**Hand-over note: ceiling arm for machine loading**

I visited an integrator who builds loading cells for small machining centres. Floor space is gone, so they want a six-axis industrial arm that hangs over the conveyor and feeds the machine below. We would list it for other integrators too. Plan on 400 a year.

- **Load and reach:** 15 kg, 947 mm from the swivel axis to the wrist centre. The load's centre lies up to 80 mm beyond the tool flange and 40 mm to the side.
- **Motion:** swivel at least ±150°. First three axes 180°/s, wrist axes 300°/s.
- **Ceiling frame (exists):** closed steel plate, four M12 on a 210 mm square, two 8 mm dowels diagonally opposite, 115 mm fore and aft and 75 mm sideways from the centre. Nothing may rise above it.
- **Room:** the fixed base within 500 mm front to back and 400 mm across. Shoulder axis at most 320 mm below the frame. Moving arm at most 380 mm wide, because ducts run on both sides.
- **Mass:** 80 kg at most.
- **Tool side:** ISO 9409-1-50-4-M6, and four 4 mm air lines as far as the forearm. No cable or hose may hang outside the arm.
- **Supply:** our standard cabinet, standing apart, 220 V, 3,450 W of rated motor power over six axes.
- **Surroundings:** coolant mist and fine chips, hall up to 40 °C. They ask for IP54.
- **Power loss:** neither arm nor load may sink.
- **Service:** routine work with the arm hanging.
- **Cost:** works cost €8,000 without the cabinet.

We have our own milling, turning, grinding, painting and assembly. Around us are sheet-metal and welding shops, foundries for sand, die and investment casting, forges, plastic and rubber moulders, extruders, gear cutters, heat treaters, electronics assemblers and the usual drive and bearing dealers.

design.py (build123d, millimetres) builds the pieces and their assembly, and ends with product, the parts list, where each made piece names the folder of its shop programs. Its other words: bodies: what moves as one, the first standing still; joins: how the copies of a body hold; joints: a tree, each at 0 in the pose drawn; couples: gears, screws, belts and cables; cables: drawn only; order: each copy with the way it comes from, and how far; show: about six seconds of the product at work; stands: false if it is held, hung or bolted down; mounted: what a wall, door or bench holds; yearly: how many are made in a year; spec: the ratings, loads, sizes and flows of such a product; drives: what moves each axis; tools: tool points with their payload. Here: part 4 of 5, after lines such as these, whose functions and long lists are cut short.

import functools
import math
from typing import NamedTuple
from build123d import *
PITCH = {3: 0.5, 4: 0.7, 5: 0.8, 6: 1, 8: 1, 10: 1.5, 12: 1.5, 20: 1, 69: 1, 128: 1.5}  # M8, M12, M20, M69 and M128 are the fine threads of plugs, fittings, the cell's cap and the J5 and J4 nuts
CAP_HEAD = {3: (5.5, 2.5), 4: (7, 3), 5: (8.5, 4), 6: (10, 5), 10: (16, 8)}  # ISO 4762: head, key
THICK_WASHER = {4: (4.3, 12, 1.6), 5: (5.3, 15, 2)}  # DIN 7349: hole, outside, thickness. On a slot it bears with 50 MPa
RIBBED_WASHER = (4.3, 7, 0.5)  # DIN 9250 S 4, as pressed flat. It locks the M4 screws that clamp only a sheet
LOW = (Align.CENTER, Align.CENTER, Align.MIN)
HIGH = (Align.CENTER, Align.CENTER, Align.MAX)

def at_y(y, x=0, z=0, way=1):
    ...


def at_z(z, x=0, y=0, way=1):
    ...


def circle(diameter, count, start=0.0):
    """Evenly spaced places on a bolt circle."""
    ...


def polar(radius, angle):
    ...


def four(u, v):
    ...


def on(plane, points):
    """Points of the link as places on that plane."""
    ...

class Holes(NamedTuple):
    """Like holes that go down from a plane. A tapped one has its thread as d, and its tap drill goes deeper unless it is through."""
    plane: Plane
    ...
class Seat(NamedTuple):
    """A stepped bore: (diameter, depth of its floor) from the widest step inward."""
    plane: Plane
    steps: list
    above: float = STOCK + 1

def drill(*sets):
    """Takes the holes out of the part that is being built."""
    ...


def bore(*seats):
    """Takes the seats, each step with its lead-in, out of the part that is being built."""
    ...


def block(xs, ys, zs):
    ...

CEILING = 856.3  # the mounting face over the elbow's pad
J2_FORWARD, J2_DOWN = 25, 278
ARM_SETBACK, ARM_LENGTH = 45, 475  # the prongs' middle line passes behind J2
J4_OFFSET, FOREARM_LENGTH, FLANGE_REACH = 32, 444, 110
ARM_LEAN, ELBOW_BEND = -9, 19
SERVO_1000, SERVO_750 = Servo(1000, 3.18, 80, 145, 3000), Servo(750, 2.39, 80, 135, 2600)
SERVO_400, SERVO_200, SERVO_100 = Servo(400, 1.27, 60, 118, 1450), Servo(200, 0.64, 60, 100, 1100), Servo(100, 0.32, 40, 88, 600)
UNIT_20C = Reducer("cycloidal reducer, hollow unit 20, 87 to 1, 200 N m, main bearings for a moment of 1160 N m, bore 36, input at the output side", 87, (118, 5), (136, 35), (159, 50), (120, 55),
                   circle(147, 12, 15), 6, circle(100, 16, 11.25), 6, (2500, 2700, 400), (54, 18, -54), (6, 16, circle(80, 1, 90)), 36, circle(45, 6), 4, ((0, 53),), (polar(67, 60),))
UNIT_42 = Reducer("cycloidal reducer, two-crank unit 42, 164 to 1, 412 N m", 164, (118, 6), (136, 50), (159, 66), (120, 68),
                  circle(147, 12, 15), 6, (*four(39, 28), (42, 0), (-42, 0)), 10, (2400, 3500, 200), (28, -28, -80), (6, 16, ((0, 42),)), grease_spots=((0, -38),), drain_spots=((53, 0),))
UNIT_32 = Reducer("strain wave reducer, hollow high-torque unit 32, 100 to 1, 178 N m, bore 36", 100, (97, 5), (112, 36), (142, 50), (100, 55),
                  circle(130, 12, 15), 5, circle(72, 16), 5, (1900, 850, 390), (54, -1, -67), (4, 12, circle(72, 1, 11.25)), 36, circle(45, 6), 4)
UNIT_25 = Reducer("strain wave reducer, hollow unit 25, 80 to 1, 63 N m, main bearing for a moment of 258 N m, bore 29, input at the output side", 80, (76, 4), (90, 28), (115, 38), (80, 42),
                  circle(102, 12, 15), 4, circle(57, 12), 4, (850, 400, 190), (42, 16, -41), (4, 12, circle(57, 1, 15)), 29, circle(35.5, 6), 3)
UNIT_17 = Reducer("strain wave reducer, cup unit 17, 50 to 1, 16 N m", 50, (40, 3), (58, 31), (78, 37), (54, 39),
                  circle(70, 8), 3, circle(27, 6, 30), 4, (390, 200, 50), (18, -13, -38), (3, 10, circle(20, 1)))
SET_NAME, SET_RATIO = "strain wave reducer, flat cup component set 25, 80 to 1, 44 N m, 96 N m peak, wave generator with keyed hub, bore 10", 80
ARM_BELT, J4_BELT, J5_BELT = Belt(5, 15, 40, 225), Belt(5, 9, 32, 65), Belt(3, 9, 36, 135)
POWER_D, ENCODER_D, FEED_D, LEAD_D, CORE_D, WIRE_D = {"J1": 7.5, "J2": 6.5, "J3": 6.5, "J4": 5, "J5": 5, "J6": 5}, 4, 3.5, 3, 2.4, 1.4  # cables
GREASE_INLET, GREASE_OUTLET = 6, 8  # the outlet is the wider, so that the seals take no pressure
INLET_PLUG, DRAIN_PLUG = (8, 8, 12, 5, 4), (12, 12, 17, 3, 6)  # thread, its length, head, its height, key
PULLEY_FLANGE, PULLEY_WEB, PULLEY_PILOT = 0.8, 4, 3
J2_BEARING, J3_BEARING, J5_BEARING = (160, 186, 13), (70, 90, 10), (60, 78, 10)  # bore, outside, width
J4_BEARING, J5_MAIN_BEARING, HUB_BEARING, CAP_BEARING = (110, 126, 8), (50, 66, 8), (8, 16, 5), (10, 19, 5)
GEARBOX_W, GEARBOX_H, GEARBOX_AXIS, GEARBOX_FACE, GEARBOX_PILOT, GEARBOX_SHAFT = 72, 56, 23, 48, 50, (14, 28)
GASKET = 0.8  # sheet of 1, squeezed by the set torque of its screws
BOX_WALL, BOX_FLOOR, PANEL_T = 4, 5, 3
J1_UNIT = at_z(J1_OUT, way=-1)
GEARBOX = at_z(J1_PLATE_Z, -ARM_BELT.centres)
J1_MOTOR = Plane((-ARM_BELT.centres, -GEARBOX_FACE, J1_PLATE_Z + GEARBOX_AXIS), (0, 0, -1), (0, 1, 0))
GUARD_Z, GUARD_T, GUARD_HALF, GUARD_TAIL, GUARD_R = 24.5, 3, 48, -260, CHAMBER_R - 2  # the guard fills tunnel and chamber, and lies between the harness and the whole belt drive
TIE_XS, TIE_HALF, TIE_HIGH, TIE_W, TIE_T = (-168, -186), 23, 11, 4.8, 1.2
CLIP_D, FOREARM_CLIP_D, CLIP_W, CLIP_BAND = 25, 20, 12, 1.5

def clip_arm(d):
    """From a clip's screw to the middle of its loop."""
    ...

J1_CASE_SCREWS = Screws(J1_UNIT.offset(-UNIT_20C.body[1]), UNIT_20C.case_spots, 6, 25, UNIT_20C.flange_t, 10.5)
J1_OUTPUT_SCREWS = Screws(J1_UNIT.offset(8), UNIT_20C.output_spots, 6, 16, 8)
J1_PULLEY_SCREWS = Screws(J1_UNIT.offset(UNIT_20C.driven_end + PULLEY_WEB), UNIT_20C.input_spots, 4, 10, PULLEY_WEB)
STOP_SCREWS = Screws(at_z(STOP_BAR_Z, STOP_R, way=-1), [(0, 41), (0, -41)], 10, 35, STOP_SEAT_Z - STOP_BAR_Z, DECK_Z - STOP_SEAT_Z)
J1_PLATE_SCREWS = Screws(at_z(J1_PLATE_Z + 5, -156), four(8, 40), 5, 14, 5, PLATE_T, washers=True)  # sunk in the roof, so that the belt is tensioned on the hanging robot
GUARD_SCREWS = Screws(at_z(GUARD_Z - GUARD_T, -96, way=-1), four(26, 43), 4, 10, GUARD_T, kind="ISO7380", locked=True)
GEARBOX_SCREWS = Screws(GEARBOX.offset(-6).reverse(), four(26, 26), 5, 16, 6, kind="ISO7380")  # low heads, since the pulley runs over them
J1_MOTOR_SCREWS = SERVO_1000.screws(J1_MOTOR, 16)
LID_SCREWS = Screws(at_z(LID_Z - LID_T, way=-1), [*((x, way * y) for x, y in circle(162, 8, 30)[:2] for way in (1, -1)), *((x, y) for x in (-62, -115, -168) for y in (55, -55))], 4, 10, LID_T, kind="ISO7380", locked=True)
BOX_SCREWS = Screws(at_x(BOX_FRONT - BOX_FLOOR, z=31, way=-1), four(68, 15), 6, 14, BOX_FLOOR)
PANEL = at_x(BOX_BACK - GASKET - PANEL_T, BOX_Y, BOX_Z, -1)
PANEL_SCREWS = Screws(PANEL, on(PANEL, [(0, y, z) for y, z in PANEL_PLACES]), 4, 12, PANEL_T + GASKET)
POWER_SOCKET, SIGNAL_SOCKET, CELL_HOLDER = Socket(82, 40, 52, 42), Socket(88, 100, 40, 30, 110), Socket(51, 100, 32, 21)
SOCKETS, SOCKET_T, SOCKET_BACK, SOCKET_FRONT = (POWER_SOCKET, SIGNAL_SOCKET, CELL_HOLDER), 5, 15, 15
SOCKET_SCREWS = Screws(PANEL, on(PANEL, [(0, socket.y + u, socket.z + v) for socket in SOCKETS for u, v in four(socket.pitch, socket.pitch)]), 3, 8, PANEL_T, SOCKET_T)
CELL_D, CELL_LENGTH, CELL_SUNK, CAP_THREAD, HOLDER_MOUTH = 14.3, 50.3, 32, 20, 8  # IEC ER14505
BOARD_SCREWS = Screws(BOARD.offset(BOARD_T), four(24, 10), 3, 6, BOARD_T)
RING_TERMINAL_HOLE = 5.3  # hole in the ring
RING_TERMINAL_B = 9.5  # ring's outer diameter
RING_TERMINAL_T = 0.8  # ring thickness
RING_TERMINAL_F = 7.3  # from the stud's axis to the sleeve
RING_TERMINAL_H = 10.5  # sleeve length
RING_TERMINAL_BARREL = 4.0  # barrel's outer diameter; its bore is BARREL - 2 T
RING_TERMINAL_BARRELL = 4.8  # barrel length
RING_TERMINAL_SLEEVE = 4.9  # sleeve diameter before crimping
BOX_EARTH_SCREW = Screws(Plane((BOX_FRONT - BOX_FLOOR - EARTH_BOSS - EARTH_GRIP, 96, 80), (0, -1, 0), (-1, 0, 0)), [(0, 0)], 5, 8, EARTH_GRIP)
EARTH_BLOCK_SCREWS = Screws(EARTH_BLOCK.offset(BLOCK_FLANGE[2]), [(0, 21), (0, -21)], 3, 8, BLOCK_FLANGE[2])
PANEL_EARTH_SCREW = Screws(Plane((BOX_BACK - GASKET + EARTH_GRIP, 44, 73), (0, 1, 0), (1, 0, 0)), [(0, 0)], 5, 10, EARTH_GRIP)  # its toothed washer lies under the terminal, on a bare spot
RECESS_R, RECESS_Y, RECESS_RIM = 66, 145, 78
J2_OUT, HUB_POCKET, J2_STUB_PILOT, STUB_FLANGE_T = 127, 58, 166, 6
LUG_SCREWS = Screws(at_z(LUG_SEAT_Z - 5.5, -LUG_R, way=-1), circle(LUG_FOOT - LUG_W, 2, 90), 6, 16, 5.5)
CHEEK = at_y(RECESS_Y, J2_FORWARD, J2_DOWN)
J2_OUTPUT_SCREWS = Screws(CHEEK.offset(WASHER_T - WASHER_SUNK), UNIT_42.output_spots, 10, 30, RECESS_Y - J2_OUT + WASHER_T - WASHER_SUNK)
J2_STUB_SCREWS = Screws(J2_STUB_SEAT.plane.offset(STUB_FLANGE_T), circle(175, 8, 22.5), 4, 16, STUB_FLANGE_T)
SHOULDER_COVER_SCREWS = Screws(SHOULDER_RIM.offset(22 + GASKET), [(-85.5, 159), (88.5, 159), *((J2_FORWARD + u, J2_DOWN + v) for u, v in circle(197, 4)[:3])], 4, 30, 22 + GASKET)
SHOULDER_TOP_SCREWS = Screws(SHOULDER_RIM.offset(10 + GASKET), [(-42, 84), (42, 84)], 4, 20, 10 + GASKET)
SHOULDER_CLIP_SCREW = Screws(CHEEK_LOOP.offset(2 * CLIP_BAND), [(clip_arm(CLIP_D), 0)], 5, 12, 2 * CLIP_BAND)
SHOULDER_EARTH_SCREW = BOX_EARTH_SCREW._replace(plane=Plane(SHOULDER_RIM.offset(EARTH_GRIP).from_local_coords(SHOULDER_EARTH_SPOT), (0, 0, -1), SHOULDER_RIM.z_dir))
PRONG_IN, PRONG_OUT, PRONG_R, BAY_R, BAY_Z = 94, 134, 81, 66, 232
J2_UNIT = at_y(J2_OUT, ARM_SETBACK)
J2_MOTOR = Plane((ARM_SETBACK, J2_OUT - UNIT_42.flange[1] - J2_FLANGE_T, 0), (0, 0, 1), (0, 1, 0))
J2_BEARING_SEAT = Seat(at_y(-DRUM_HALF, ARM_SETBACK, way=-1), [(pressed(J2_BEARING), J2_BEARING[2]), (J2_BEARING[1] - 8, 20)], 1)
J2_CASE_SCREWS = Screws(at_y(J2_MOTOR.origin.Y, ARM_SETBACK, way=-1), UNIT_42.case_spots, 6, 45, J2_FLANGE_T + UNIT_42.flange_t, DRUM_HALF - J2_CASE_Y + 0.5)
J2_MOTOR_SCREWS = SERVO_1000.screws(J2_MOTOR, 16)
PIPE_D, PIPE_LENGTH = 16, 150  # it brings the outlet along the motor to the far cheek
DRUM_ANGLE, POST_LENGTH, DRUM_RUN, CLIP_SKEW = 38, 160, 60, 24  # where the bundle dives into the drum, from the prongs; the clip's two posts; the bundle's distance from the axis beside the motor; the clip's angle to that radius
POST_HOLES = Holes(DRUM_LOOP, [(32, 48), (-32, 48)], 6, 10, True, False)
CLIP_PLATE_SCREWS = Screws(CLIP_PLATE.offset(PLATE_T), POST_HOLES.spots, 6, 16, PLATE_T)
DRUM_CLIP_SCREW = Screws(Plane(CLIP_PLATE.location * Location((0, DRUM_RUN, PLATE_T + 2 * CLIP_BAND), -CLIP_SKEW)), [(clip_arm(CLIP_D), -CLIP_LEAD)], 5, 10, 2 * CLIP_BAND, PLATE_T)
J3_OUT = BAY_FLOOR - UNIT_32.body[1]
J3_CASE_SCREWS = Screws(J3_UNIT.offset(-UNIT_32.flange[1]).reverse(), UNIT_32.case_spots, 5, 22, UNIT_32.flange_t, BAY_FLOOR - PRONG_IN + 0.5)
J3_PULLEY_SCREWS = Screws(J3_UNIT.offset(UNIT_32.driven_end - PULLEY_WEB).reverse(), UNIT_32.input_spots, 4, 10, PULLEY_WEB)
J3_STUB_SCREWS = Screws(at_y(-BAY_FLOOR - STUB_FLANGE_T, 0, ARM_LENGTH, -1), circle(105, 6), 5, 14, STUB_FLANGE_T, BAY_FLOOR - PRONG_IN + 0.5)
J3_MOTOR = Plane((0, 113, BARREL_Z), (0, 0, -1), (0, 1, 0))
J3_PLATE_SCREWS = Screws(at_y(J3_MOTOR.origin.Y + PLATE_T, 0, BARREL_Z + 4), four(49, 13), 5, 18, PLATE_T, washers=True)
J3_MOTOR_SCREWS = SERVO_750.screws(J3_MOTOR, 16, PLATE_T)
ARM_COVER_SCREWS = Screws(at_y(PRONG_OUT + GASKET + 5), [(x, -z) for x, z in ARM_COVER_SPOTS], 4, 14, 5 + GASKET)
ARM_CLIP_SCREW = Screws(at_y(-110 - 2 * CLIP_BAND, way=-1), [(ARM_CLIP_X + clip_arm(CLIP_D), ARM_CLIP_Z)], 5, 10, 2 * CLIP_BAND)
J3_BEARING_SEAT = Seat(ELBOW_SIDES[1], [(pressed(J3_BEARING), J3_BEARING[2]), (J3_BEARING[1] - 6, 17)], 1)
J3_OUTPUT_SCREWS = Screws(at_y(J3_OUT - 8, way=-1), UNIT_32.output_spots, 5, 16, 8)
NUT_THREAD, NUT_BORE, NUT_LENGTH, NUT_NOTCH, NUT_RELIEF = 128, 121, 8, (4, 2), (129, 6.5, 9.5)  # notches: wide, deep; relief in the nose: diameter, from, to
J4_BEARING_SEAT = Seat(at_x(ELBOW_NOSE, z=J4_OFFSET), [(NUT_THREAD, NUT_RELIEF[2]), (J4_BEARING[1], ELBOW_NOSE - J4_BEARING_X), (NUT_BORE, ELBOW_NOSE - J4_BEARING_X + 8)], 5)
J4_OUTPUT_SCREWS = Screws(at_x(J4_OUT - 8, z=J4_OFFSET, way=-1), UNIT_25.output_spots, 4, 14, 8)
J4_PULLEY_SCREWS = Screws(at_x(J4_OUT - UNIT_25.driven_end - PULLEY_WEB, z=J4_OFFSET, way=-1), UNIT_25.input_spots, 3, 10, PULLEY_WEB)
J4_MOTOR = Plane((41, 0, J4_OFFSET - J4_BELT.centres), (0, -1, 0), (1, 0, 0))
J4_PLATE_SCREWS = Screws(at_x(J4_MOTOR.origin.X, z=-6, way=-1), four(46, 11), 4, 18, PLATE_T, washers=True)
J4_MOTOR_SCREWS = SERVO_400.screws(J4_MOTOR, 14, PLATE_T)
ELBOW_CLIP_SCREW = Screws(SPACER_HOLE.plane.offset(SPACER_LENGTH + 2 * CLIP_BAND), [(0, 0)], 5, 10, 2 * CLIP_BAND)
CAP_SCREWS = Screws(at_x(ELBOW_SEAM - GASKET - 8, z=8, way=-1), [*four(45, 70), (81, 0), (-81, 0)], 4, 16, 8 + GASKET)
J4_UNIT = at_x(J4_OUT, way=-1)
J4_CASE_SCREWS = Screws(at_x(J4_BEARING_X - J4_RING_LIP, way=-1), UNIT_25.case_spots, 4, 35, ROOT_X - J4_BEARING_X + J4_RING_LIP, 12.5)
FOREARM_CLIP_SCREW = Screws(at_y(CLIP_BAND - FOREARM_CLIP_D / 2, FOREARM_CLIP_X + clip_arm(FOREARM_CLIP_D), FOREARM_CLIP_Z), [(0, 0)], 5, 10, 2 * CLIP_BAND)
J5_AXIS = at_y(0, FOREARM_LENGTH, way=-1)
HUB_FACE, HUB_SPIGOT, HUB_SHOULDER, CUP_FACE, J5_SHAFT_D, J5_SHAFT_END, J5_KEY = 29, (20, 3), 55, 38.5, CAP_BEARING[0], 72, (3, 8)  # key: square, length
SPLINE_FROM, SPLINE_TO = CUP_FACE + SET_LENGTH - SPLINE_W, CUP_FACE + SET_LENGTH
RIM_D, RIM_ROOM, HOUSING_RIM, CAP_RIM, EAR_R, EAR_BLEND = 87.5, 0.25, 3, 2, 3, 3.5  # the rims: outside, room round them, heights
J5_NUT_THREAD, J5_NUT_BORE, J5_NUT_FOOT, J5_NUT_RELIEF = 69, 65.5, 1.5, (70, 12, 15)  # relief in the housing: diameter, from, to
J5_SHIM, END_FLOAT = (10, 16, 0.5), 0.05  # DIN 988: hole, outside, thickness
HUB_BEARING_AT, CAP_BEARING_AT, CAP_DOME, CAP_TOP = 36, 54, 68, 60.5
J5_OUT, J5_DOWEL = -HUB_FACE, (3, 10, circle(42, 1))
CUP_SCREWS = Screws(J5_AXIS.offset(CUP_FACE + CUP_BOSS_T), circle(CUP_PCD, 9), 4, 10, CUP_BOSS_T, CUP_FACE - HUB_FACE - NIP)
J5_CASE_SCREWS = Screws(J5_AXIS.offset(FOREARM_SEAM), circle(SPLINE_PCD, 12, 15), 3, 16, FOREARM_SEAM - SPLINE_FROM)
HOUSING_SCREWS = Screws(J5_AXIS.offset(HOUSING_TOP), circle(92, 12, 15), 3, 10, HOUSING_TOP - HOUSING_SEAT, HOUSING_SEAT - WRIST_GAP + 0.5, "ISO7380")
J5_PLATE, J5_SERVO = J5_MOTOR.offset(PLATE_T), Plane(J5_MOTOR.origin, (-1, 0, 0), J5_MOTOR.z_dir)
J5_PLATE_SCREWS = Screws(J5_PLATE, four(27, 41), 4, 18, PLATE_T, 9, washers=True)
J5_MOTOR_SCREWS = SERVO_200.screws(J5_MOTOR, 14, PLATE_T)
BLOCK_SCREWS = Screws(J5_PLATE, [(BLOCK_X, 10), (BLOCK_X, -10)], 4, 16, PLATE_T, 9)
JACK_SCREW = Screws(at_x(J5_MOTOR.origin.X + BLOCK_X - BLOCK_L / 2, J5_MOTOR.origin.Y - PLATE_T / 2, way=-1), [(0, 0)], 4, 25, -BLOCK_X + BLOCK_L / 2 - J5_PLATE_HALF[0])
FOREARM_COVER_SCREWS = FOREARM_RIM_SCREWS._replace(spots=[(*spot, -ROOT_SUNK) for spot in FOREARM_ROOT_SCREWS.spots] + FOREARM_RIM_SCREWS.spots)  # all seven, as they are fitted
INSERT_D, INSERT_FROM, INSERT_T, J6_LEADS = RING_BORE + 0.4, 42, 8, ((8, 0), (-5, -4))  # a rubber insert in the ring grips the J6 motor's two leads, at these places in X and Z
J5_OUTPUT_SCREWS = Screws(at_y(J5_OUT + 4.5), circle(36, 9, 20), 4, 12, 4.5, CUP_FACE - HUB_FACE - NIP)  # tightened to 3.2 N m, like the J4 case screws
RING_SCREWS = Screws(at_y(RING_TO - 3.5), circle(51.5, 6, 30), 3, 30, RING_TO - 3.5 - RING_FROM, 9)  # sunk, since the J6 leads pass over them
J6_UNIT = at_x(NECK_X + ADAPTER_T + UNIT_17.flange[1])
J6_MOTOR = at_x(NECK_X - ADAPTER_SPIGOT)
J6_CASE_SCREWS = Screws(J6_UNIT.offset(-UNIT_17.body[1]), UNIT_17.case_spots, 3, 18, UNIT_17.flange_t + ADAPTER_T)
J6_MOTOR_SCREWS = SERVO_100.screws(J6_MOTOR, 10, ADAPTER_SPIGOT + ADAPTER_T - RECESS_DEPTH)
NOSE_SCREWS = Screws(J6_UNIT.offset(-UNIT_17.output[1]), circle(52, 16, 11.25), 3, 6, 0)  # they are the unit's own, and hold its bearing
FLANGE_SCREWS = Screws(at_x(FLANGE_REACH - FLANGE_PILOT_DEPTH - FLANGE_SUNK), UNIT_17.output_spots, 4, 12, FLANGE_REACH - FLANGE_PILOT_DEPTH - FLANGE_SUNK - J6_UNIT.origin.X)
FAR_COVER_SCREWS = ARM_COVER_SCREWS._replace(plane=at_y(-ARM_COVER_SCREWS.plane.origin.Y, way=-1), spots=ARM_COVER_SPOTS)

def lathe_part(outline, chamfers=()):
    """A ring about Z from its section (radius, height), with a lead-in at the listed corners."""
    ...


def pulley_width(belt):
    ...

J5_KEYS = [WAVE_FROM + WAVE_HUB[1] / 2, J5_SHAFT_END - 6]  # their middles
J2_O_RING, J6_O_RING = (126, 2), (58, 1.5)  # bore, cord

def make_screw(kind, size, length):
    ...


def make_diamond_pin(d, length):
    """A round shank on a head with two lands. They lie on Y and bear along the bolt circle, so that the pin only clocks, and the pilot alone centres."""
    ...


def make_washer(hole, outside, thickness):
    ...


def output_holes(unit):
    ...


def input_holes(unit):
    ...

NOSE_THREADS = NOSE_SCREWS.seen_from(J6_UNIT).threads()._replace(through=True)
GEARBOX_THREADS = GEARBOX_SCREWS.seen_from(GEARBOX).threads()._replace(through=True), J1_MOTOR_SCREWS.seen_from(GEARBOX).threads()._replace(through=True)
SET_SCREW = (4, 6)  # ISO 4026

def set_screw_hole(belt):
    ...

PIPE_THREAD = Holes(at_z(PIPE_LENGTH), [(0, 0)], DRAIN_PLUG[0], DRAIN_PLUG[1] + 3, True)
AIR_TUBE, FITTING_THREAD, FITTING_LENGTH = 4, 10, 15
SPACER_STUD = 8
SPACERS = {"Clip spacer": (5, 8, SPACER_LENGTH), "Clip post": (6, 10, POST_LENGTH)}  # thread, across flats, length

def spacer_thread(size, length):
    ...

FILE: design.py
def make_ring_terminal_terminal():
    with BuildPart() as terminal:
        with BuildSketch():
            Circle(RING_TERMINAL_B / 2)
            with Locations((RING_TERMINAL_F / 2 - 0.1, 0)):
                Rectangle(RING_TERMINAL_F - 0.2, 0.85 * RING_TERMINAL_BARREL)  # the neck, which runs into the barrel
            Circle(RING_TERMINAL_HOLE / 2, mode=Mode.SUBTRACT)
        extrude(amount=RING_TERMINAL_T)
        with BuildSketch(Plane.YZ.offset(RING_TERMINAL_F - 0.8)):
            with Locations((0, RING_TERMINAL_BARREL / 2)):
                Circle(RING_TERMINAL_BARREL / 2)
                Circle(RING_TERMINAL_BARREL / 2 - RING_TERMINAL_T, mode=Mode.SUBTRACT)
        extrude(amount=RING_TERMINAL_BARRELL)
    return terminal.part


def make_ring_terminal_sleeve():
    with BuildPart() as sleeve:
        with BuildSketch(Plane.YZ.offset(RING_TERMINAL_F)):
            with Locations((0, RING_TERMINAL_BARREL / 2)):
                Circle(RING_TERMINAL_SLEEVE / 2)
                Circle(RING_TERMINAL_BARREL / 2 + 0.03, mode=Mode.SUBTRACT)
        extrude(amount=RING_TERMINAL_H)
        fillet(sleeve.edges().filter_by(GeomType.CIRCLE).group_by(Axis.X)[-1].sort_by(SortBy.RADIUS)[-1], 0.2)
    return sleeve.part


def socket_threads(socket):
    return Holes(at_z(-PANEL_T), four(socket.pitch, socket.pitch), SOCKET_SCREWS.size, SOCKET_T, True)


def socket_flange(socket):
    """It lies behind the panel, whose outer face is at Z = 0."""
    with BuildPart() as flange:
        with BuildSketch(at_z(-PANEL_T)):
            RectangleRounded(socket.flange, socket.flange, 4)
        extrude(amount=-SOCKET_T)
        drill(socket_threads(socket))
    return flange.part

def make_panel_socket(socket):
    shell_r = socket.hole / 2 - 0.3
    with BuildPart() as body:
        add(socket_flange(socket))
        add(lathe_part([(0, -SOCKET_BACK), (shell_r, -SOCKET_BACK), (shell_r, SOCKET_FRONT), (shell_r - 2.2, SOCKET_FRONT), (shell_r - 2.2, 3), (0, 3)], [1, 2, 3]))
        add(block((shell_r - 3.7, shell_r - 1.7), (-1.5, 1.5), (3, SOCKET_FRONT - 2)).rotate(Axis.Z, socket.key))
    return body.part


HOLDER_BACK, CELL_END, CELL_ROOM = CELL_SUNK + 4, CELL_LENGTH - CELL_SUNK, CELL_D / 2 + 0.25


def make_cell_holder():
    """With its contacts, which aren't drawn"""
    with BuildPart() as holder:
        add(socket_flange(CELL_HOLDER))
        Cylinder(CAP_THREAD / 2, HOLDER_BACK, align=HIGH)
        Cylinder(CAP_THREAD / 2, HOLDER_MOUTH, align=LOW)
        bore(Seat(at_z(HOLDER_MOUTH), [(2 * CELL_ROOM, HOLDER_MOUTH + CELL_SUNK)]))
    return holder.part


def make_cell_cap():
    return lathe_part([(CAP_THREAD / 2, 1), (CAP_THREAD / 2 + 2, 1), (CAP_THREAD / 2 + 2, CELL_END + 2.5), (0, CELL_END + 2.5), (0, CELL_END), (CELL_ROOM, CELL_END),
                       (CELL_ROOM, HOLDER_MOUTH), (CAP_THREAD / 2, HOLDER_MOUTH)], [2])


def make_cell():
    return lathe_part([(0, 0), (CELL_D / 2, 0), (CELL_D / 2, CELL_LENGTH - 1.2), (2.5, CELL_LENGTH - 1.2), (2.5, CELL_LENGTH), (0, CELL_LENGTH)], [1, 2])


def tie_round(loop, head_at):
    """A cable tie as it lies round that face, with its head at that place on its +X side."""
    with BuildPart() as tie:
        with BuildSketch():
            add(loop)
            offset(amount=TIE_T)
            add(loop, mode=Mode.SUBTRACT)
        extrude(amount=TIE_W / 2, both=True)
        add(block((head_at[0] + 0.5, head_at[0] + 5), (head_at[1] - 3, head_at[1] + 3), (-4, 4)))
    return tie.part


def make_cable_tie():
    """Round the harness and the guard, whose side toward the belt lies at Y = 0."""
    with BuildSketch() as loop:
        Rectangle(2 * TIE_HALF, GUARD_T + TIE_HIGH, align=(Align.CENTER, Align.MIN))
        fillet(vertices().group_by(Axis.Y)[-1], 4)
        fillet(vertices().group_by(Axis.Y)[0], 1)
    return tie_round(loop.sketch, (TIE_HALF, GUARD_T + 4))


def make_motor_tie():
    """Round the J2 motor's brake and the bundle."""
    half = SERVO_1000.frame / 2
    flat = round(circle(SERVO_1000.pcd, 4, 45)[0][0] - CAP_HEAD[SERVO_1000.screw][0] / 2 - 0.9, 1)
    x, y = polar(DRUM_RUN, -DRUM_ANGLE)
    over = [(x + u, y + v) for u, v in (polar(CLIP_D / 2 + 1, angle) for angle in range(-100, 50, 36))]
    with BuildSketch() as loop:
        Polygon((half, flat), (flat, half), (-flat, half), (-half, flat), (-half, -flat), (-flat, -half), (flat, -half), *over, align=None)
    return tie_round(loop.sketch, over[3])


def make_harness_clip(d):
    """A P-clip under a screw's head at the origin; the harness runs along Y."""
    centre = (-clip_arm(d), d / 2 - CLIP_BAND)
    with BuildPart() as clip:
        with BuildSketch(Plane.XZ):
            with Locations(centre):
                Circle(d / 2 + CLIP_BAND)
            with Locations((centre[0], 0)):
                Rectangle(clip_arm(d) + 6, 2 * CLIP_BAND, align=(Align.MIN, Align.MAX))
            with Locations(centre):
                Circle(d / 2, mode=Mode.SUBTRACT)
        extrude(amount=CLIP_W / 2, both=True)
        drill(Holes(at_z(0), [(0, 0)], 5.3, 2 * CLIP_BAND))
    return clip.part


def make_cable_insert():
    """It is slit to take the two leads, and the ring squeezes it shut round them."""
    with BuildPart() as insert:
        add(lathe_part([(0, 0), (INSERT_D / 2, 0), (INSERT_D / 2, INSERT_T), (0, INSERT_T)], [1]))
        drill(*(Holes(at_z(INSERT_T), [(x, -z)], d, INSERT_T) for (x, z), d in zip(J6_LEADS, (POWER_D["J6"], ENCODER_D))))
    return insert.part


# ================================================================ where the links and their drives stand
HANG = Plane((0, 0, CEILING), (0, -1, 0), (0, 0, -1)).location  # base and shoulder
ARM = HANG * Pos(J2_FORWARD, 0, J2_DOWN) * Rot(0, ARM_LEAN, 0) * Pos(-ARM_SETBACK, 0, 0)
ELBOW = ARM * Pos(0, 0, ARM_LENGTH) * Rot(0, ELBOW_BEND, 0)
FORE = ELBOW * Pos(0, 0, J4_OFFSET)
WRIST = FORE * Pos(FOREARM_LENGTH, 0, 0)
NEAR_BAY, FAR_BAY, FAR_FORE = ARM * Pos(0, PRONG_OUT + GASKET, 0), ARM * Rot(0, 0, 180) * Pos(0, PRONG_OUT + GASKET, 0), FORE * Rot(180, 0, 0)


def at(frame, plane, up=0.0):
    return frame * plane.offset(up).location


def belt_level(belt):
    """The belt's middle over the end of a hollow shaft."""
    return pulley_width(belt) / 2 - PULLEY_PILOT


def in_line(shaft, belt_plane):
    """The place on that shaft which lies in the belt's plane."""
    return shaft.offset(shaft.to_local_coords(belt_plane.origin).Z)


J1_PULLEY, J3_PULLEY, J4_PULLEY = (screws.plane.offset(-PULLEY_WEB) for screws in (J1_PULLEY_SCREWS, J3_PULLEY_SCREWS, J4_PULLEY_SCREWS))
J1_BELT_AT = Plane(J1_PULLEY.offset(belt_level(ARM_BELT)).origin, (0, 1, 0), (0, 0, 1))
J3_BELT_AT = J3_PULLEY.offset(belt_level(ARM_BELT))
J4_BELT_AT = J4_PULLEY.offset(belt_level(J4_BELT))
J5_BELT_AT = Plane((FOREARM_LENGTH, -66.5, 0), (0, 0, 1), (0, -1, 0))
J1_DRIVER, J3_DRIVER, J4_DRIVER = in_line(GEARBOX, J1_BELT_AT), in_line(J3_MOTOR, J3_BELT_AT), in_line(J4_MOTOR, J4_BELT_AT)
J5_DRIVER, J5_DRIVEN = in_line(J5_SERVO, J5_BELT_AT), in_line(J5_AXIS, J5_BELT_AT)
KEYED_PULLEYS = [(HANG, J1_DRIVER, GEARBOX_SHAFT[0]), (ARM, J3_DRIVER, SERVO_750.shaft), (ELBOW, J4_DRIVER, SERVO_400.shaft), (FORE, J5_DRIVER, SERVO_200.shaft), (FORE, J5_DRIVEN, J5_SHAFT_D)]
MOTORS = {"J1": (HANG, J1_MOTOR, SERVO_1000), "J2": (ARM, J2_MOTOR, SERVO_1000), "J3": (ARM, J3_MOTOR, SERVO_750),
          "J4": (ELBOW, J4_MOTOR, SERVO_400), "J5": (FORE, J5_SERVO, SERVO_200), "J6": (WRIST, J6_MOTOR, SERVO_100)}
MOTOR = {axis: at(frame, plane) for axis, (frame, plane, servo) in MOTORS.items()}
J2_BEARING_AT, J3_BEARING_AT = at(ARM, J2_BEARING_SEAT.plane, -J2_BEARING[2]), at(ELBOW, J3_BEARING_SEAT.plane, -J3_BEARING[2])
WRIST_AXIS, J5_GEAR = at(WRIST, at_y(0)), at(FORE, J5_AXIS)
OUTPUTS = {"J1": (at(HANG, J1_UNIT), UNIT_20C), "J2": (at(HANG, CHEEK, J2_OUT - RECESS_Y), UNIT_42), "J3": (at(ELBOW, at_y(J3_OUT, way=-1)), UNIT_32),
           "J4": (at(FORE, J4_UNIT), UNIT_25), "J6": (at(WRIST, J6_UNIT), UNIT_17)}
DOWELS = {axis: (place, unit.dowel) for axis, (place, unit) in OUTPUTS.items()} | {"J5": (at(WRIST, at_y(J5_OUT)), J5_DOWEL)}  # each output's face, and its diamond pin

# All screws are set with thread locker. The lid, the box, the sockets, the air fittings and the reducers' faces are bedded in flange sealant. Neither is drawn
SCREWS = {
    "J1 case screw": (HANG, J1_CASE_SCREWS), "J1 pulley screw": (HANG, J1_PULLEY_SCREWS), "J1 plate screw": (HANG, J1_PLATE_SCREWS), "J1 motor screw": (HANG, J1_MOTOR_SCREWS),
    "Gearbox screw": (HANG, GEARBOX_SCREWS), "Box screw": (HANG, BOX_SCREWS), "Board screw": (HANG, BOARD_SCREWS), "Lid screw": (HANG, LID_SCREWS), "Guard screw": (HANG, GUARD_SCREWS), "Panel screw": (HANG, PANEL_SCREWS),
    "Socket screw": (HANG, SOCKET_SCREWS), "Box earth screw": (HANG, BOX_EARTH_SCREW), "Panel earth screw": (HANG, PANEL_EARTH_SCREW),
    "Shoulder earth screw": (HANG, SHOULDER_EARTH_SCREW), "J1 output screw": (HANG, J1_OUTPUT_SCREWS), "J2 output screw": (HANG, J2_OUTPUT_SCREWS),
    "J2 stub screw": (HANG, J2_STUB_SCREWS), "Shoulder clip screw": (HANG, SHOULDER_CLIP_SCREW), "Long shoulder cover screw": (HANG, SHOULDER_COVER_SCREWS),
    "Short shoulder cover screw": (HANG, SHOULDER_TOP_SCREWS), "J2 case screw": (ARM, J2_CASE_SCREWS), "J2 motor screw": (ARM, J2_MOTOR_SCREWS), "J3 case screw": (ARM, J3_CASE_SCREWS),
    "J3 pulley screw": (ARM, J3_PULLEY_SCREWS), "J3 plate screw": (ARM, J3_PLATE_SCREWS), "J3 motor screw": (ARM, J3_MOTOR_SCREWS), "J3 stub screw": (ARM, J3_STUB_SCREWS),
    "Arm clip screw": (ARM, ARM_CLIP_SCREW), "Near arm cover screw": (ARM, ARM_COVER_SCREWS), "Far arm cover screw": (ARM, FAR_COVER_SCREWS), "J3 output screw": (ELBOW, J3_OUTPUT_SCREWS),
    "J4 output screw": (ELBOW, J4_OUTPUT_SCREWS), "J4 pulley screw": (ELBOW, J4_PULLEY_SCREWS), "J4 plate screw": (ELBOW, J4_PLATE_SCREWS), "J4 motor screw": (ELBOW, J4_MOTOR_SCREWS),
    "Elbow clip screw": (ELBOW, ELBOW_CLIP_SCREW), "Cap screw": (ELBOW, CAP_SCREWS), "Forearm clip screw": (FORE, FOREARM_CLIP_SCREW),
    "J4 case screw": (FORE, J4_CASE_SCREWS), "J5 case screw": (FORE, J5_CASE_SCREWS), "J5 plate screw": (FORE, J5_PLATE_SCREWS),
    "J5 motor screw": (FORE, J5_MOTOR_SCREWS), "Block screw": (FORE, BLOCK_SCREWS), "Tension screw": (FORE, JACK_SCREW), "Near forearm cover screw": (FORE, FOREARM_COVER_SCREWS),
    "Far forearm cover screw": (FAR_FORE, FOREARM_COVER_SCREWS), "J5 output screw": (WRIST, J5_OUTPUT_SCREWS), "Ring screw": (WRIST, RING_SCREWS), "J6 case screw": (WRIST, J6_CASE_SCREWS),
    "J6 motor screw": (WRIST, J6_MOTOR_SCREWS), "Flange screw": (WRIST, FLANGE_SCREWS), "Stop screw": (HANG, STOP_SCREWS), "Lug screw": (HANG, LUG_SCREWS), "Earth block screw": (HANG, EARTH_BLOCK_SCREWS),
    "Clip plate screw": (ARM, CLIP_PLATE_SCREWS), "Drum clip screw": (ARM, DRUM_CLIP_SCREW), "Cup screw": (FORE, CUP_SCREWS), "J5 housing screw": (FORE, HOUSING_SCREWS)}
PLATE_WASHERS = {name.replace("screw", "washer"): place for name, place in SCREWS.items() if place[1].washers}
LOCK_WASHERS = {name.replace("screw", "lock washer"): place for name, place in SCREWS.items() if place[1].locked}
WASHERS = PLATE_WASHERS | LOCK_WASHERS


def fitted(name):
    frame, screws = SCREWS[name]
    return [frame * place * make_screw(screws.kind, screws.size, screws.length) for place in screws.places()]


def dowel_in(axis):
    """The pin's head stands in the output, with its relieved sides toward and away from the axis, and its shank in the link."""
    place, (d, length, ((x, y),)) = DOWELS[axis]
    return place * Location((x, y, -length / 2), math.degrees(math.atan2(y, x))) * make_diamond_pin(d, length)


def on_panel(socket):
    return at(HANG, PANEL) * Pos(on(PANEL, [(0, socket.y, socket.z)])[0])


def spots(frame, holes):
    return [frame * holes.plane.location * Pos(spot) for spot in holes.spots]


def washers(name):
    frame, screws = WASHERS[name]
    washer = make_washer(*screws.washer)
    return [place * washer for place in spots(frame, screws)]


# ================================================================ parts list
YELLOW, BLACK = "#fbb016 paint", "#2b2b2d paint"
CAST, PLATE, SHEET = "aluminium A356", "aluminium 6061-T6", "aluminium 5052-H32"  # the castings are heat treated to T6 before they are milled
MADE = {
    (CAST, BLACK): ["Base", "Connector box"],
    (CAST, YELLOW): ["Shoulder", "Shoulder cover", "Upper arm", "Arm cover", "Elbow", "Elbow cap", "Forearm", "Forearm cover", "Wrist body"],
    (SHEET, BLACK): ["Base lid", "Connector panel"],
    (SHEET, "aluminium"): ["Belt guard"],
    (PLATE, YELLOW): ["J6 adapter"],
    (PLATE, "aluminium"): ["J1 plate", "J3 plate", "J4 plate", "J5 plate", "Tension block", "Arm pulley", "J4 pulley", "J2 motor flange", "J3 stub", "J5 ring", "Clip plate"],
    ("acetal (POM)", "white plastic"): ["J1 tube", "J4 tube"],
    ("steel C45", "blackened steel"): ["Tool flange", "J2 stub", "J4 ring", "J4 nut"],  # the stub grows with its bearing's ring, so that its play stays
    ("steel C45", "steel"): ["J5 hub", "J5 housing", "J5 shaft", "J5 cap", "J5 nut"],  # they run in the gear's grease
    ("alloy steel 42CrMo4", "blackened steel"): ["Stop lug"],
    ("stainless steel 304", "steel"): ["J4 shim"],
    ("structural steel S355", "blackened steel"): ["Stop pin"],
    ("rubber NBR", "black rubber"): ["Panel gasket", "Shoulder gasket", "Arm gasket", "Elbow gasket", "Forearm gasket"],
    ("FR4", "green"): ["Battery board"]}
PAINTED_SCREWS = ["J2 output screw", "Long shoulder cover screw", "Short shoulder cover screw", "Near arm cover screw", "Far arm cover screw", "Near forearm cover screw",
                  "Far forearm cover screw", "Cap screw", "J6 case screw"]


def point(frame, *xyz):
    return [round(v, 3) for v in (frame * Pos(*xyz)).position]


def toward(frame, *xyz):
    return [round(v, 5) for v in (frame * Pos(*xyz)).position - frame.position]


def tapped(*sets):
    return [{"male": False, "d": holes.d, "pitch": PITCH[holes.d], "from": point(place, 0, 0, 0), "to": point(place, 0, 0, -holes.depth)} for holes in sets for place in spots(Location(), holes)]


def stud(d, length):
    return [{"male": True, "d": d, "pitch": PITCH[d], "from": [0, 0, 0], "to": [0, 0, -length]}]


def bought(name, grams, material="steel", finish="steel", **more):
    return {"bought": name, "material": material, "finish": finish, "grams": round(grams, 2), **more}


def servo_pieces(servo):
    name = f"AC servo motor {servo.watts} W, 220 V, {servo.torque} N m, 3000 rpm (6000 at most), frame {servo.frame}, with 24 V holding brake and 23-bit absolute encoder"
    return {f"Servo {servo.watts} {part}": bought(name, share * servo.grams, material, finish)
            for part, share, material, finish in (("stator", 0.58, "aluminium", "black paint"), ("rotor", 0.2, "steel", "steel"), ("brake", 0.18, "steel", "dark grey paint"), ("encoder", 0.04, "PBT", "black plastic"))}


def dowel_piece(dowel):
    d, length = dowel[:2]
    return bought(f"diamond locating pin {d} x {length}, straight, hardened and ground, shank p6, head f6", 0.0047 * d ** 2 * length, finish="ground steel")


def reducer_pieces(axis, **case):
    unit = OUTPUTS[axis][1]
    return {f"{axis} reducer case": bought(unit.name, unit.grams[0], **case),
            f"{axis} dowel": dowel_piece(unit.dowel),
            f"{axis} reducer output": bought(unit.name, unit.grams[1], threads=tapped(output_holes(unit))),
            f"{axis} reducer input": bought(unit.name, unit.grams[2], **({"threads": tapped(input_holes(unit))} if unit.input_spots else {}))}


def bearing_pieces(place, series, sizes, grams, kind="thin section ball bearing", more="radial, sealed, clearance C3"):
    name = "{} {}, {} x {} x {}, {}".format(kind, series, *sizes, more)
    return {f"{place} bearing {ring} ring": bought(name, share * grams, "bearing steel", "ground steel") for ring, share in (("outer", 0.6), ("inner", 0.4))}


def plug_piece(plug, grams, finish):
    thread, length, head, height, key = plug
    return bought(f"screw plug M{thread}x{PITCH[thread]} with sealing edge, hexagon socket {key}", grams, finish=finish, threads=stud(thread, length))


def spacer_piece(size, flats, length):
    return bought(f"hexagon spacer M{size} x {length}, male-female, {flats} across flats", 0.0068 * flats ** 2 * length, "zinc steel", "zinc steel",
                  threads=stud(size, SPACER_STUD) + tapped(spacer_thread(size, length)))


def belt_piece(belt, grams):
    return bought(f"timing belt HTD {belt.pitch}M, {belt.width} wide, endless, {belt.length} long", grams, "rubber", "black rubber", flexible=True)


def pulley_piece(belt, shaft, grams, flanges="two flanges"):
    return bought(f"timing pulley HTD {belt.pitch}M, {belt.teeth} teeth, {belt.width} mm belt, {flanges}, bore {shaft}, keyway", grams, "aluminium 6061", "aluminium",
                  threads=tapped(set_screw_hole(belt)._replace(depth=belt.tip_r - shaft / 2)))


TERMINAL_NAME = "crimp ring terminal M5, blue, 1.5-2.5 mm2"
CAP_SEAT = {"d": CAP_THREAD, "pitch": PITCH[CAP_THREAD], "from": [0, 0, HOLDER_MOUTH], "to": [0, 0, 1]}
GEARBOX_NAME = "spiral bevel gearbox, 1 to 1, 12 N m, for an 80 frame motor"
FITTING = bought("bulkhead push-in pneumatic fitting M8x1, 4 mm tube, 10 bar", 6, "nickel-plated brass", "#e4e0d4 plastic", threads=stud(8, FITTING_THREAD))
PIECES = {
    **{name: {"folder": name.lower().replace(" ", "_"), "material": material, "finish": finish} for (material, finish), names in MADE.items() for name in names},
    **{name: {"bought": f"{screws.kind} M{screws.size}x{screws.length}", **({"finish": YELLOW} if name in PAINTED_SCREWS else {})} for name, (frame, screws) in SCREWS.items()},
    **servo_pieces(SERVO_1000), **servo_pieces(SERVO_750), **servo_pieces(SERVO_400), **servo_pieces(SERVO_200), **servo_pieces(SERVO_100),
    **{name: piece for axis in ("J1", "J2", "J3", "J4") for name, piece in reducer_pieces(axis).items()},
    "J5 reducer case": bought(SET_NAME, 110), "J5 reducer output": bought(SET_NAME, 40), "J5 reducer input": bought(SET_NAME, 90),  # circular spline, flexspline, wave generator
    "J5 dowel": dowel_piece(J5_DOWEL),
    "J5 shim": bought("shim ring DIN 988, {} x {} x {}, picked from a set".format(*J5_SHIM), 0.5),
    "J5 key": bought("parallel key DIN 6885 A {0} x {0} x {1}".format(*J5_KEY), 0.5),
    **reducer_pieces("J6", finish=YELLOW, threads=tapped(NOSE_THREADS)), "J6 reducer screw": bought(UNIT_17.name, 0.7, finish="blackened steel", threads=stud(NOSE_SCREWS.size, NOSE_SCREWS.length)),
    **bearing_pieces("J2", "metric 16013", J2_BEARING, 560), **bearing_pieces("J3", "61814-2RS", J3_BEARING, 135), **bearing_pieces("J5", "61812-2RS", J5_BEARING, 105),
    **bearing_pieces("J4", "11008", J4_BEARING, 150, "slim crossed roller bearing", "sealed, static moment 870 N m"),
    **bearing_pieces("J5 main", "5008", J5_MAIN_BEARING, 80, "slim crossed roller bearing", "sealed, static moment 200 N m"),
    **bearing_pieces("J5 hub", "688-2RS", HUB_BEARING, 4), **bearing_pieces("J5 cap", "61800-2RS", CAP_BEARING, 5.5),
    "Gearbox case": bought(GEARBOX_NAME, 1100, "aluminium", "aluminium", threads=tapped(*GEARBOX_THREADS)),
    "Gearbox output": bought(GEARBOX_NAME, 140),
    "Gearbox input": bought(GEARBOX_NAME, 110),
    "Arm belt": belt_piece(ARM_BELT, 33), "J4 belt": belt_piece(J4_BELT, 9), "J5 belt": belt_piece(J5_BELT, 8),
    "J1 drive pulley": pulley_piece(ARM_BELT, GEARBOX_SHAFT[0], 125), "J3 drive pulley": pulley_piece(ARM_BELT, SERVO_750.shaft, 120), "J4 drive pulley": pulley_piece(J4_BELT, SERVO_400.shaft, 52),
    "J5 drive pulley": pulley_piece(J5_BELT, SERVO_200.shaft, 20), "J5 pulley": pulley_piece(J5_BELT, J5_SHAFT_D, 22, "no flanges"),
    "Set screw": {"bought": "ISO4026 M{}x{}".format(*SET_SCREW)},
    "Washer": {"bought": "ISO7089 M10", "finish": YELLOW},
    **{name: bought("thick plain washer DIN 7349, {} x {} x {}, 200 HV".format(*THICK_WASHER[screws.size]), {4: 1.2, 5: 2.4}[screws.size], finish="zinc steel") for name, (frame, screws) in PLATE_WASHERS.items()},
    **{name: bought("ribbed lock washer DIN 9250 S, {} x {} x {}".format(*RIBBED_WASHER), 0.1, "spring steel", "zinc steel") for name in LOCK_WASHERS},
    "J2 O-ring": {"bought": "ORING {}x{}".format(*J2_O_RING)},
    "J6 O-ring": {"bought": "ORING {}x{}".format(*J6_O_RING)},
    "Shaft seal": bought("rotary shaft seal 28 x 40 x 7, type A, fkm", 10, "rubber FKM", "black rubber"),  # its jacket is sold 0.25 larger than its seat, and is drawn as pressed in
    "Circlip": bought("shaft circlip DIN 471 60 x 2, groove 57 x 2.15", 13, "spring steel", "blackened steel", flexible=True),
    "Grease plug": plug_piece(INLET_PLUG, 6, YELLOW), "Base grease plug": plug_piece(INLET_PLUG, 6, BLACK), "Drain plug": plug_piece(DRAIN_PLUG, 14, "zinc steel"),
    "Drain pipe": bought(f"grease line extension M12x1.5, male-female, {PIPE_LENGTH} long, bore {GREASE_OUTLET}", 185, "zinc steel", "zinc steel", threads=stud(*DRAIN_PLUG[:2]) + tapped(PIPE_THREAD)),
    "Harness clip": bought(f"cushioned harness clamp, {CLIP_D} mm loop, for an M5 screw", 12, "zinc steel", "zinc steel"),
    "Forearm clip": bought(f"cushioned harness clamp, {FOREARM_CLIP_D} mm loop, for an M5 screw", 10, "zinc steel", "zinc steel"),
    **{name: spacer_piece(*sizes) for name, sizes in SPACERS.items()},
    "Cable insert": bought("slit multi-hole cable grommet, 42 x 8, holes 4 and 5, strain relief", 13, "rubber NBR", "black rubber"),
    "Cable tie": bought("cable tie 4.8 x 200", 1, "PA6", "black plastic", flexible=True),

    "Motor tie": bought("cable tie 4.8 x 430, heat stabilised", 2, "PA6", "black plastic", flexible=True),
    "Air inlet": FITTING, "Air outlet": FITTING,
    "Inlet nut": {"bought": "ISO4035 M8x1"},
    "Earth nut": {"bought": "ISO4032 M5"},
    "Earth block": bought("protective earth distribution block with flange, 12 push-in terminals on one bar, 0.14 to 2.5 mm2, 24 A", 24, "PA6", "#9acd32 plastic"),
    "Earth terminal": bought(TERMINAL_NAME, 0.76, "copper, tinned", "tin"),
    "Lock washer": bought("toothed lock washer DIN 6798 A 5.3", 0.2, "spring steel", "zinc steel"),
    "Terminal sleeve": bought(TERMINAL_NAME, 0.09, "pvc", "blue plastic"),
    "Power socket": bought("circular panel connector, rear mount, square flange 52, shell 42, keyed, 32 pins: 30 and two leading earth pins, 500 V 25 A", 130, "aluminium", "dark grey paint", threads=tapped(socket_threads(POWER_SOCKET))),
    "Signal socket": bought("circular panel connector, rear mount, square flange 40, shell 30, keyed at 110 degrees, 37 pins, shielded, 50 V 3 A", 60, "aluminium", "dark grey paint",
                            threads=tapped(socket_threads(SIGNAL_SOCKET))),
    "Cell holder": bought("panel battery holder for one AA cell, with leads", 14, "PBT", "black plastic",
                          threads=[*tapped(socket_threads(CELL_HOLDER)), {**CAP_SEAT, "male": True}]),
    "Cell cap": bought("screw cap M20x1 with contact, for a panel battery holder", 5, "PBT", "black plastic", threads=[{**CAP_SEAT, "male": False}]),
    "Cell": bought("lithium thionyl chloride cell ER14505, AA, 3.6 V, 2.6 Ah, not rechargeable", 18, "steel", "purple plastic")}
PIECES["J4 nut"]["threads"], PIECES["J5 nut"]["threads"] = stud(NUT_THREAD, -NUT_LENGTH), stud(J5_NUT_THREAD, -NUT_LENGTH)
PIECES["J5 housing"]["threads"] = tapped(Holes(at_z(SPLINE_FROM), [(0, 0)], J5_NUT_THREAD, J5_NUT_RELIEF[1] - HOUSING_RIM))
PIECES["Elbow"]["threads"] = tapped(Holes(J4_BEARING_SEAT.plane, [(0, 0)], NUT_THREAD, NUT_RELIEF[1]))


# ================================================================ bodies and joints
COUNTS = {"Washer": 6, "Air inlet": 4, "Inlet nut": 4, "Air outlet": 4, "Arm cover": 2, "Arm gasket": 2, "Forearm cover": 2, "Forearm gasket": 2, "Cable tie": len(TIE_XS),
          "Clip post": len(POST_HOLES.spots), "J5 key": len(J5_KEYS), "J6 reducer screw": len(NOSE_SCREWS.spots), **{name: len(screws.spots) for name, (frame, screws) in (SCREWS | WASHERS).items()}}


def copies(*names):
    """All copies of those pieces; a name that ends in its number stands for itself."""
    return [copy for name in names for copy in ([name] if name.rpartition("-")[2].isdigit() else [f"{name}-{k + 1}" for k in range(COUNTS.get(name, 1))])]


def motor(axis, *parts):
    return [f"Servo {MOTORS[axis][2].watts} {part}-{2 if axis == 'J2' else 1}" for part in parts or ("stator", "brake", "encoder")]


def reducer(axis):
    return [f"{axis} reducer {part}-1" for part in ("case", "output", "input")]


def bearing(place):
    return [f"{place} bearing {ring} ring-1" for ring in ("outer", "inner")]


BODIES = {
    "base": copies("Base"),
    "shoulder": copies("Shoulder", "J1 reducer case", "J1 case screw", "J1 tube", "J2 reducer output", "J2 dowel", "Washer", "J2 output screw", "Grease plug", "J2 stub",
                       "J2 stub screw", "J2 bearing inner ring", "Harness clip-1", "Shoulder clip screw", "Earth terminal-2", "Terminal sleeve-2", "Lock washer-2", "Shoulder earth screw",
                       "Shoulder gasket", "Shoulder cover", "Long shoulder cover screw", "Short shoulder cover screw", "Stop lug", "Lug screw", "Drain plug-1"),
    "upper arm": copies("Upper arm", "J2 bearing outer ring", "J2 reducer case", "J2 O-ring", "J2 motor flange", "Shaft seal", *motor("J2"), "J2 motor screw", "J2 case screw", "Motor tie", "J3 reducer case-1",
                        "J3 case screw", "J3 stub", "J3 stub screw", "J3 bearing inner ring", "J3 plate", "J3 plate screw", *motor("J3"), "J3 motor screw", "Arm belt-2", "Harness clip-2",
                        "Arm clip screw", "Arm gasket", "Arm cover", "Near arm cover screw", "Far arm cover screw", "J3 plate washer", "Drain pipe", "Drain plug-2", "Clip post", "Clip plate", "Clip plate screw",
                        "Harness clip-4", "Drum clip screw"),
    "elbow": copies("Elbow", "J3 reducer output-1", "J3 output screw", "J3 bearing outer ring", "J4 reducer output", "J4 output screw", "J4 plate", "J4 plate screw", *motor("J4"), "J4 motor screw",
                    "J3 dowel", "J4 dowel", "J4 belt", "Clip spacer", "Harness clip-3", "Elbow clip screw", "Elbow gasket", "Elbow cap", "Cap screw", "J4 plate washer", "J4 bearing outer ring", "J4 nut", "J4 shim"),
    "forearm": copies("Forearm", "J4 reducer case", "J4 case screw", "J4 tube", "J5 reducer case", "J5 case screw", "J5 bearing outer ring", "J5 plate", "J5 plate screw", *motor("J5"), "J5 motor screw",
                      "Tension block", "Block screw", "Tension screw", "J5 belt", "Air outlet", "Forearm clip", "Forearm clip screw", "J4 ring", "J4 bearing inner ring", "J5 plate washer",
                      "J5 housing", "J5 housing screw", "J5 main bearing outer ring", "J5 nut", "J5 cap", "J5 cap bearing outer ring",
                      "Forearm gasket", "Forearm cover", "Near forearm cover screw", "Far forearm cover screw"),
    "wrist": copies("Wrist body", "J5 reducer output", "J5 output screw", "J5 ring", "Ring screw", "J5 bearing inner ring", "Circlip", "J6 adapter", "J6 O-ring", *motor("J6"), "J6 motor screw",
                    "J6 reducer case", "J6 reducer screw", "J6 case screw", "J5 dowel", "Cable insert", "J5 hub", "J5 main bearing inner ring", "J5 hub bearing outer ring", "Cup screw"),
    "flange": copies("Tool flange", "J6 reducer output", "J6 dowel", "Flange screw"),
    "J1 rotor": copies(*motor("J1", "rotor"), "Gearbox input"),
    "J1 pulley shaft": copies("Gearbox output", "J1 drive pulley", "Set screw-1"),
    "J1 input": copies("J1 reducer input-1", "Arm pulley-1", "J1 pulley screw"),
    "J2 rotor": copies(*motor("J2", "rotor"), "J2 reducer input"),
    "J3 rotor": copies(*motor("J3", "rotor"), "J3 drive pulley", "Set screw-2"),
    "J3 input": copies("J3 reducer input-1", "Arm pulley-2", "J3 pulley screw"),
    "J4 rotor": copies(*motor("J4", "rotor"), "J4 drive pulley", "Set screw-3"),
    "J4 input": copies("J4 reducer input", "J4 pulley", "J4 pulley screw"),
    "J5 rotor": copies(*motor("J5", "rotor"), "J5 drive pulley", "Set screw-4"),
    "J5 input": copies("J5 shaft", "J5 shim", "J5 key", "J5 reducer input", "J5 hub bearing inner ring", "J5 cap bearing inner ring", "J5 pulley", "Set screw-5"),
    "J6 rotor": copies(*motor("J6", "rotor"), "J6 reducer input")}


def hinge(name, on_body, moves, place, **more):
    return {"name": name, "type": "hinge", "on": on_body, "moves": moves, "at": point(place, 0, 0, 0), "axis": toward(place, 0, 0, 1), **more}


J2_POSE = round(ARM_LEAN - math.degrees(math.atan2(ARM_SETBACK, ARM_LENGTH)), 1)  # from plumb, forward
J2_RANGE, J3_RANGE = (-100, 100), (-213, 57)  # J2 ends with the upper arm 114 below the frame; J3 from square to the upper arm, folding
# Each range is that of the axis alone. The controller narrows J3 where the forearm would meet the shoulder, and limits J2 and J3 together to keep the forearm below the frame
JOINTS = [
    hinge("J1", "base", "shoulder", at(HANG, J1_UNIT), range=[-170, 170]),
    hinge("J2", "shoulder", "upper arm", at(ARM, J2_UNIT), range=[end - J2_POSE for end in J2_RANGE]),
    hinge("J3", "upper arm", "elbow", at(ELBOW, at_y(0)), range=[end - ELBOW_BEND for end in J3_RANGE]),
    hinge("J4", "elbow", "forearm", at(FORE, J4_UNIT), range=[-190, 190]),
    hinge("J5", "forearm", "wrist", WRIST_AXIS, range=[-120, 120]),
    hinge("J6", "wrist", "flange", at(WRIST, J6_UNIT), range=[-360, 360]),
    *(hinge(body, on_body, body, place) for body, on_body, place in (
        ("J1 input", "base", at(HANG, J1_UNIT)), ("J1 pulley shaft", "base", at(HANG, GEARBOX)), ("J1 rotor", "base", MOTOR["J1"]), ("J2 rotor", "upper arm", MOTOR["J2"]),
        ("J3 input", "upper arm", at(ARM, J3_PULLEY)), ("J3 rotor", "upper arm", MOTOR["J3"]), ("J4 input", "elbow", at(FORE, J4_UNIT)), ("J4 rotor", "elbow", MOTOR["J4"]),
        ("J5 input", "forearm", at(WRIST, at_y(-CAP_BEARING_AT))), ("J5 rotor", "forearm", MOTOR["J5"]), ("J6 rotor", "wrist", MOTOR["J6"])))]
COUPLES = [
    {"follows": "J1 input", "drive": "J1", "ratio": UNIT_20C.ratio + 1, "between": ["J1 reducer input-1", "J1 reducer case-1"], "unit": True},  # the case turns, the output stands
    {"follows": "J1 pulley shaft", "drive": "J1 input", "between": ["J1 drive pulley-1", "Arm pulley-1"], "belt": "Arm belt-1"},
    {"follows": "J1 rotor", "drive": "J1 pulley shaft", "ratio": 1, "between": ["Gearbox input-1", "Gearbox output-1"], "unit": True},
    {"follows": "J2 rotor", "drive": "J2", "ratio": -UNIT_42.ratio, "between": ["J2 reducer input-1", "J2 reducer case-1"], "unit": True},
    {"follows": "J3 input", "drive": "J3", "ratio": -UNIT_32.ratio, "between": ["J3 reducer input-1", "J3 reducer output-1"], "unit": True},
    {"follows": "J3 rotor", "drive": "J3 input", "between": ["J3 drive pulley-1", "Arm pulley-2"], "belt": "Arm belt-2"},
    {"follows": "J4 input", "drive": "J4", "ratio": UNIT_25.ratio + 1, "between": ["J4 reducer input-1", "J4 reducer case-1"], "unit": True},  # the case turns, the output stands
    {"follows": "J4 rotor", "drive": "J4 input", "between": ["J4 drive pulley-1", "J4 pulley-1"], "belt": "J4 belt-1"},
    {"follows": "J5 input", "drive": "J5", "ratio": -SET_RATIO, "between": ["J5 reducer input-1", "J5 reducer output-1"], "unit": True},
    {"follows": "J5 rotor", "drive": "J5 input", "between": ["J5 drive pulley-1", "J5 pulley-1"], "belt": "J5 belt-1"},
    {"follows": "J6 rotor", "drive": "J6", "ratio": -UNIT_17.ratio, "between": ["J6 reducer input-1", "J6 reducer output-1"], "unit": True}]
RATINGS = {"J1": (178, 433, 250), "J2": (412, 900, 200), "J3": (165, 433, 270), "J4": (63, 137, 360), "J5": (34, 74, 360), "J6": (11, 34, 550)}  # rated and peak N m, degrees a second


# ================================================================ order of assembly
FRONT, BACK, NEAR, FAR, OUT, IN = (1, 0, 0), (-1, 0, 0), (0, 1, 0), (0, -1, 0), (0, 0, 1), (0, 0, -1)


def put(frame, way, travel, *names):
    return {"put": [copy for name in names for copy in ([name] if name[0] == "@" else copies(name))], "from": toward(frame, *way), "travel": travel}


def screw_in(name, travel=60):
    frame, screws = SCREWS[name]
    return put(frame * screws.plane.location, OUT, travel, name)


def clamp_plate(axis, travel=60):
    """The thick washers go on the plate's slots, and its screws are driven."""
    frame, screws = SCREWS[f"{axis} plate screw"]
    return put(frame * screws.plane.location, OUT, travel, f"{axis} plate washer"), screw_in(f"{axis} plate screw", travel)


def group(name, first, *steps):
    return {"group": name, "steps": [{"put": copies(first)}, *steps]}


def whole_motor(axis):
    return put(MOTOR[axis], IN, 60, *motor(axis), *motor(axis, "rotor"))


def key_on(name, number, way=OUT):
    """A pulley goes on its shaft, and its set screw is driven."""
    place = at(*KEYED_PULLEYS[number - 1][:2])
    return put(place, way, 40, name), put(place, NEAR, 80, f"Set screw-{number}")


def belt_on(name):
    # An endless belt is laid round its flanged pulley first, and then slid over the plain one while its plate stands slack in the slots. The plate is drawn back
    # with a spring gauge, at J5 with its screw, and is clamped
    return {"put": copies(name), "in_place": "wound"}


def earth_on(number, way, travel):
    return put(HANG, way, travel, f"Earth terminal-{number}", f"Terminal sleeve-{number}"), put(HANG, way, travel, f"Lock washer-{number}")


GUARD_SWING = {"at": point(HANG, GUARD_TAIL, 0, GUARD_Z), "axis": toward(HANG, *NEAR), "angle": 5}  # its tail goes into the box first, and its disc swings down over the tube's mouth
ORDER = [
    {"put": ["Base-1"]},
    put(HANG, IN, 90, "Stop pin"), screw_in("Stop screw", 80), put(HANG, OUT, 30, "J1 dowel"), put(HANG, FAR, 30, "Base grease plug"),
    group("shoulder", "Shoulder", put(HANG, IN, 50, "Stop lug"), screw_in("Lug screw"), put(HANG, FAR, 30, "Drain plug-1"), put(HANG, FAR, 310, "J2 dowel"), put(HANG, IN, 80, "J1 tube"),
          put(HANG, IN, 110, *reducer("J1")), screw_in("J1 case screw", 80)),
    put(HANG, OUT, 80, "@shoulder"), screw_in("J1 output screw", 80), put(HANG, IN, 60, "Arm pulley-1"), screw_in("J1 pulley screw"),
    put(HANG, BACK, 30, "Connector box"), screw_in("Box screw", 120), put(HANG, BACK, 110, "Battery board"), screw_in("Board screw", 110),
    *earth_on(1, BACK, 110), screw_in("Box earth screw", 110), put(HANG, BACK, 110, "Earth block"), screw_in("Earth block screw", 110),
    group("J1 drive", "J1 plate", put(HANG, OUT, 50, "Gearbox case", "Gearbox output", "Gearbox input"), screw_in("Gearbox screw"), whole_motor("J1"), screw_in("J1 motor screw", 170),
          *key_on("J1 drive pulley", 1, IN)),
    put(HANG, BACK, 150, "@J1 drive"), *clamp_plate("J1", 80), belt_on("Arm belt-1"),  # this belt is changed with the robot taken down, and passes over the loosened sockets
    {"put": copies("Belt guard"), "turn": GUARD_SWING, "path": [toward(HANG, 50, 0, 0), toward(HANG, 45, 0, -10), toward(HANG, 0, 0, -30)]}, put(HANG, IN, 60, "Guard lock washer"), screw_in("Guard screw"),
    group("upper arm", "Upper arm", put(ARM, FAR, 70, *bearing("J2"))),
    put(ARM, OUT, 240, "@upper arm"), put(ARM, FAR, 350, *reducer("J2")), put(HANG, NEAR, 40, "Washer"), screw_in("J2 output screw"), put(HANG, NEAR, 50, "Grease plug"),
    group("J2 drive", "J2 motor flange", put(ARM, NEAR, 30, "Shaft seal"), put(ARM, NEAR, 20, "J2 O-ring"), whole_motor("J2"), screw_in("J2 motor screw", 170),
          {"put": copies("Motor tie"), "in_place": "tied"}, put(ARM, FAR, 170, "Drain pipe"), put(ARM, FAR, 30, "Drain plug-2"), put(ARM, FAR, 170, "Clip post")),
    put(ARM, FAR, 300, "@J2 drive"), screw_in("J2 case screw", 310), put(HANG, FAR, 140, "J2 stub"), screw_in("J2 stub screw", 110),
    put(ARM, FAR, 110, "Clip plate"), screw_in("Clip plate screw", 110),
    group("elbow", "Elbow", put(ELBOW, NEAR, 50, "J3 dowel"), put(ELBOW, FRONT, 60, "J4 dowel")),
    put(ARM, OUT, 220, "@elbow"), put(ARM, NEAR, 100, *reducer("J3")), screw_in("J3 case screw"), screw_in("J3 output screw", 290),
    put(ARM, FAR, 140, *bearing("J3")), put(ARM, FAR, 140, "J3 stub"), screw_in("J3 stub screw", 120), put(ARM, NEAR, 50, "Arm pulley-2"), screw_in("J3 pulley screw"),
    group("J3 drive", "J3 plate", whole_motor("J3"), screw_in("J3 motor screw", 160), *key_on("J3 drive pulley", 2), belt_on("Arm belt-2")),
    put(ARM, NEAR, 200, "@J3 drive"), *clamp_plate("J3", 70),
    group("J4 support", "J4 ring", put(FORE, FRONT, 30, *bearing("J4"))), put(FORE, FRONT, 40, "@J4 support"), put(FORE, FRONT, 30, "J4 nut"), put(FORE, FRONT, 60, "J4 shim"),
    put(FORE, FRONT, 90, *reducer("J4")), screw_in("J4 output screw", 200), put(FORE, FRONT, 100, "J4 tube"), put(FORE, FRONT, 40, "Forearm"), screw_in("J4 case screw", 220),
    put(FORE, BACK, 180, "J4 pulley"), screw_in("J4 pulley screw", 180),
    group("J4 drive", "J4 plate", whole_motor("J4"), screw_in("J4 motor screw", 140), put(FORE, BACK, 30, "Clip spacer"), *key_on("J4 drive pulley", 3), belt_on("J4 belt")),
    put(FORE, BACK, 200, "@J4 drive"), *clamp_plate("J4", 180),  # the belt is led onto the J4 pulley through the open room above the motor
    group("wrist", "Wrist body", put(WRIST, FAR, 30, "J5 dowel")),
